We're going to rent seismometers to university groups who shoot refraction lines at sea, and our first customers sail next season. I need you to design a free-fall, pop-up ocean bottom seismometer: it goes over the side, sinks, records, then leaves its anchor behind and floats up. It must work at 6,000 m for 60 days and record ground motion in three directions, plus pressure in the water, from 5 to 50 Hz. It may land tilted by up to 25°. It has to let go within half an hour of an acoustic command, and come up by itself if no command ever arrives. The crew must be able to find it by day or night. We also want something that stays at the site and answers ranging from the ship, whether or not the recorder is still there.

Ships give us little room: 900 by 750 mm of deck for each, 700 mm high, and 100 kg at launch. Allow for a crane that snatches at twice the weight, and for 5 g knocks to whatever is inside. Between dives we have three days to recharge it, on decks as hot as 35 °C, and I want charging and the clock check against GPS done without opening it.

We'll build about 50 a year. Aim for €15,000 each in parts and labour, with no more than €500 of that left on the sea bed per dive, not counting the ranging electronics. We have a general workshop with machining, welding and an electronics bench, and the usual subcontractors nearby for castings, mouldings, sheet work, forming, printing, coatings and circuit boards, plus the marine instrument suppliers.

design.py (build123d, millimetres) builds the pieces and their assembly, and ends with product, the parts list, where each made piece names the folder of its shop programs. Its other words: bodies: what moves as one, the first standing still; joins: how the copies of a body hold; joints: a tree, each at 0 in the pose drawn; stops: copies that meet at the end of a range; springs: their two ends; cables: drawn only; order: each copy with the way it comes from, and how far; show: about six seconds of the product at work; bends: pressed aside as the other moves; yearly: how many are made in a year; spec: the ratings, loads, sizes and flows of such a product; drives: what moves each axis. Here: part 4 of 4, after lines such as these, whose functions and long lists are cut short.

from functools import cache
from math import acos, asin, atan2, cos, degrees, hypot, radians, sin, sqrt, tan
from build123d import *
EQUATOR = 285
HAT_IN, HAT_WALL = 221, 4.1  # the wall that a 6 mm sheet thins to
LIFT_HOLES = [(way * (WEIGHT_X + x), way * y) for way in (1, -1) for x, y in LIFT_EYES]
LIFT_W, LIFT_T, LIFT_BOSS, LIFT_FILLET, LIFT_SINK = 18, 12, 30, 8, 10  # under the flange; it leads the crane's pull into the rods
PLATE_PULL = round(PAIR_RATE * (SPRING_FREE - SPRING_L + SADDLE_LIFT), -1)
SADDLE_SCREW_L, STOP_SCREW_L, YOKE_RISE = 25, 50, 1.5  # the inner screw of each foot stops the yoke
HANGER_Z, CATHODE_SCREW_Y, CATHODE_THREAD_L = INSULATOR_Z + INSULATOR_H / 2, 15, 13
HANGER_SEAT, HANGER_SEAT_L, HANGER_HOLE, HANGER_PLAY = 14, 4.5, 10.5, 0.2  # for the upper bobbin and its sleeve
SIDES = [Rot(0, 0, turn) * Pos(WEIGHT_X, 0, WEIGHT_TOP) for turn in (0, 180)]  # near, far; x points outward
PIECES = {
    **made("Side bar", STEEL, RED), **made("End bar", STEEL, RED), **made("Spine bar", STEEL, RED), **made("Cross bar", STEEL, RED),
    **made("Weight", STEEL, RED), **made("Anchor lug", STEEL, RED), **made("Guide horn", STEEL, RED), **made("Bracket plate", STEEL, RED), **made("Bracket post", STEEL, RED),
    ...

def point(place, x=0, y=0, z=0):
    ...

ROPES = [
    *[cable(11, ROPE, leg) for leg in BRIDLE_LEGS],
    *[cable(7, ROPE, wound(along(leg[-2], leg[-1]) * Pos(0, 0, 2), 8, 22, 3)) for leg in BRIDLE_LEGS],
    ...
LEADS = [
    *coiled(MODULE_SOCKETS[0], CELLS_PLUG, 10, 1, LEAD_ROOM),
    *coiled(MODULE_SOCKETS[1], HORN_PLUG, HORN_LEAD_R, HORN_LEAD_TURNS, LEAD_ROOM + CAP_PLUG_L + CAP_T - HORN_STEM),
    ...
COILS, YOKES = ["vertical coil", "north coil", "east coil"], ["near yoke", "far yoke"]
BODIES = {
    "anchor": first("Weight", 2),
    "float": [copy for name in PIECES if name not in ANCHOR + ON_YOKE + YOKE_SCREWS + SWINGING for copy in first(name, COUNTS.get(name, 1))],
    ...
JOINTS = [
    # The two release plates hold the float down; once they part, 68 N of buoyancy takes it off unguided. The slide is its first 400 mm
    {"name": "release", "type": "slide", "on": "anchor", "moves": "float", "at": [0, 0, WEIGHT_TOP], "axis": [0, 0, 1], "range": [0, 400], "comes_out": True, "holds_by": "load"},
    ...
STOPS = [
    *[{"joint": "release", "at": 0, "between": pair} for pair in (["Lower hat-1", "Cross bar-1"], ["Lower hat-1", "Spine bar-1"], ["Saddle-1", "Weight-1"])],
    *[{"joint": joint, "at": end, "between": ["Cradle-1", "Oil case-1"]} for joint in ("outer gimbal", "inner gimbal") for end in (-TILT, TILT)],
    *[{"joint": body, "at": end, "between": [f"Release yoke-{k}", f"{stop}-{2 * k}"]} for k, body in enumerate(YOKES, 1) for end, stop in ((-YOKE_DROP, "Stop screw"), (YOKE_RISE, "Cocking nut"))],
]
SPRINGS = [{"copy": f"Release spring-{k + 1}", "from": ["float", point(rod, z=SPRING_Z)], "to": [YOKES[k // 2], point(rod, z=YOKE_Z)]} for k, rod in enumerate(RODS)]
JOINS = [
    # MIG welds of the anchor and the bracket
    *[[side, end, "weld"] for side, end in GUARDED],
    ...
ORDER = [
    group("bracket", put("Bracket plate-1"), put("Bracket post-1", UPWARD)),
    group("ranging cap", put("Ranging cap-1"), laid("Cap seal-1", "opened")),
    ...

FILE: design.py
product = {
    "name": "Ocean bottom seismometer",
    "yearly": 50,
    "pieces": PIECES,
    "bodies": BODIES,
    "joins": JOINS,
    "joints": JOINTS,
    "stops": STOPS,
    "springs": SPRINGS,
    "drives": [],  # weight levels the gimbal, the ground moves the coils, and buoyancy lifts the float
    "bends": [[f"Release plate-{k}", f"{piece}-{k}"] for k in (1, 2) for piece in ("Bobbin", "Lug sleeve", "Bobbin bolt")],
    "cables": ROPES + LEADS,
    "order": ORDER,
    "show": [
        {"move": {"outer gimbal": 22, "inner gimbal": -18}, "seconds": 0.8},
        {"move": {"outer gimbal": -16, "inner gimbal": 14}, "seconds": 0.9},
        {"move": {"outer gimbal": 0, "inner gimbal": 0}, "seconds": 0.7},
        {"move": {body: 1.5 for body in COILS}, "seconds": 0.2},
        {"move": {body: -1.5 for body in COILS}, "seconds": 0.2},
        {"move": {body: 0 for body in COILS}, "seconds": 0.2},
        {"move": {"release": 400}, "seconds": 3},
        {"move": {body: YOKE_RISE for body in YOKES}, "seconds": 0.2},
    ],
    "spec": {"grams": 88000, "depth_m": 6000, "volts": 7.2, "watts": 0.4, "run_hours": 1440, "ambient": 35, "use": "outdoor, wet",
             # The springs pull each plate with 580 N, and with up to 680 N when the flange has just been drawn down. On the crane, at twice its weight, half the anchor takes 460 N of that, and an eye sees 865 N if only two of the four ropes pull.
             "loads": [*[{"on": f"Release insulator-{k}", "newtons": PLATE_PULL, "way": [0, 0, -1], "at": point(side, -2, 0, HANGER_Z - HANGER_SEAT / 2)} for k, side in enumerate(SIDES, 1)],
                       *[{"on": f"Bobbin-{k}", "newtons": 460, "way": [0, 0, 1]} for k in (1, 2)],
                       *[{"on": f"Lifting strap-{k // 2 + 1}", "newtons": 865, "way": [0, 0, 1], "at": [x, y, EQUATOR - HAT_WALL - LIFT_T]} for k, (x, y) in enumerate(LIFT_HOLES)]]},
}
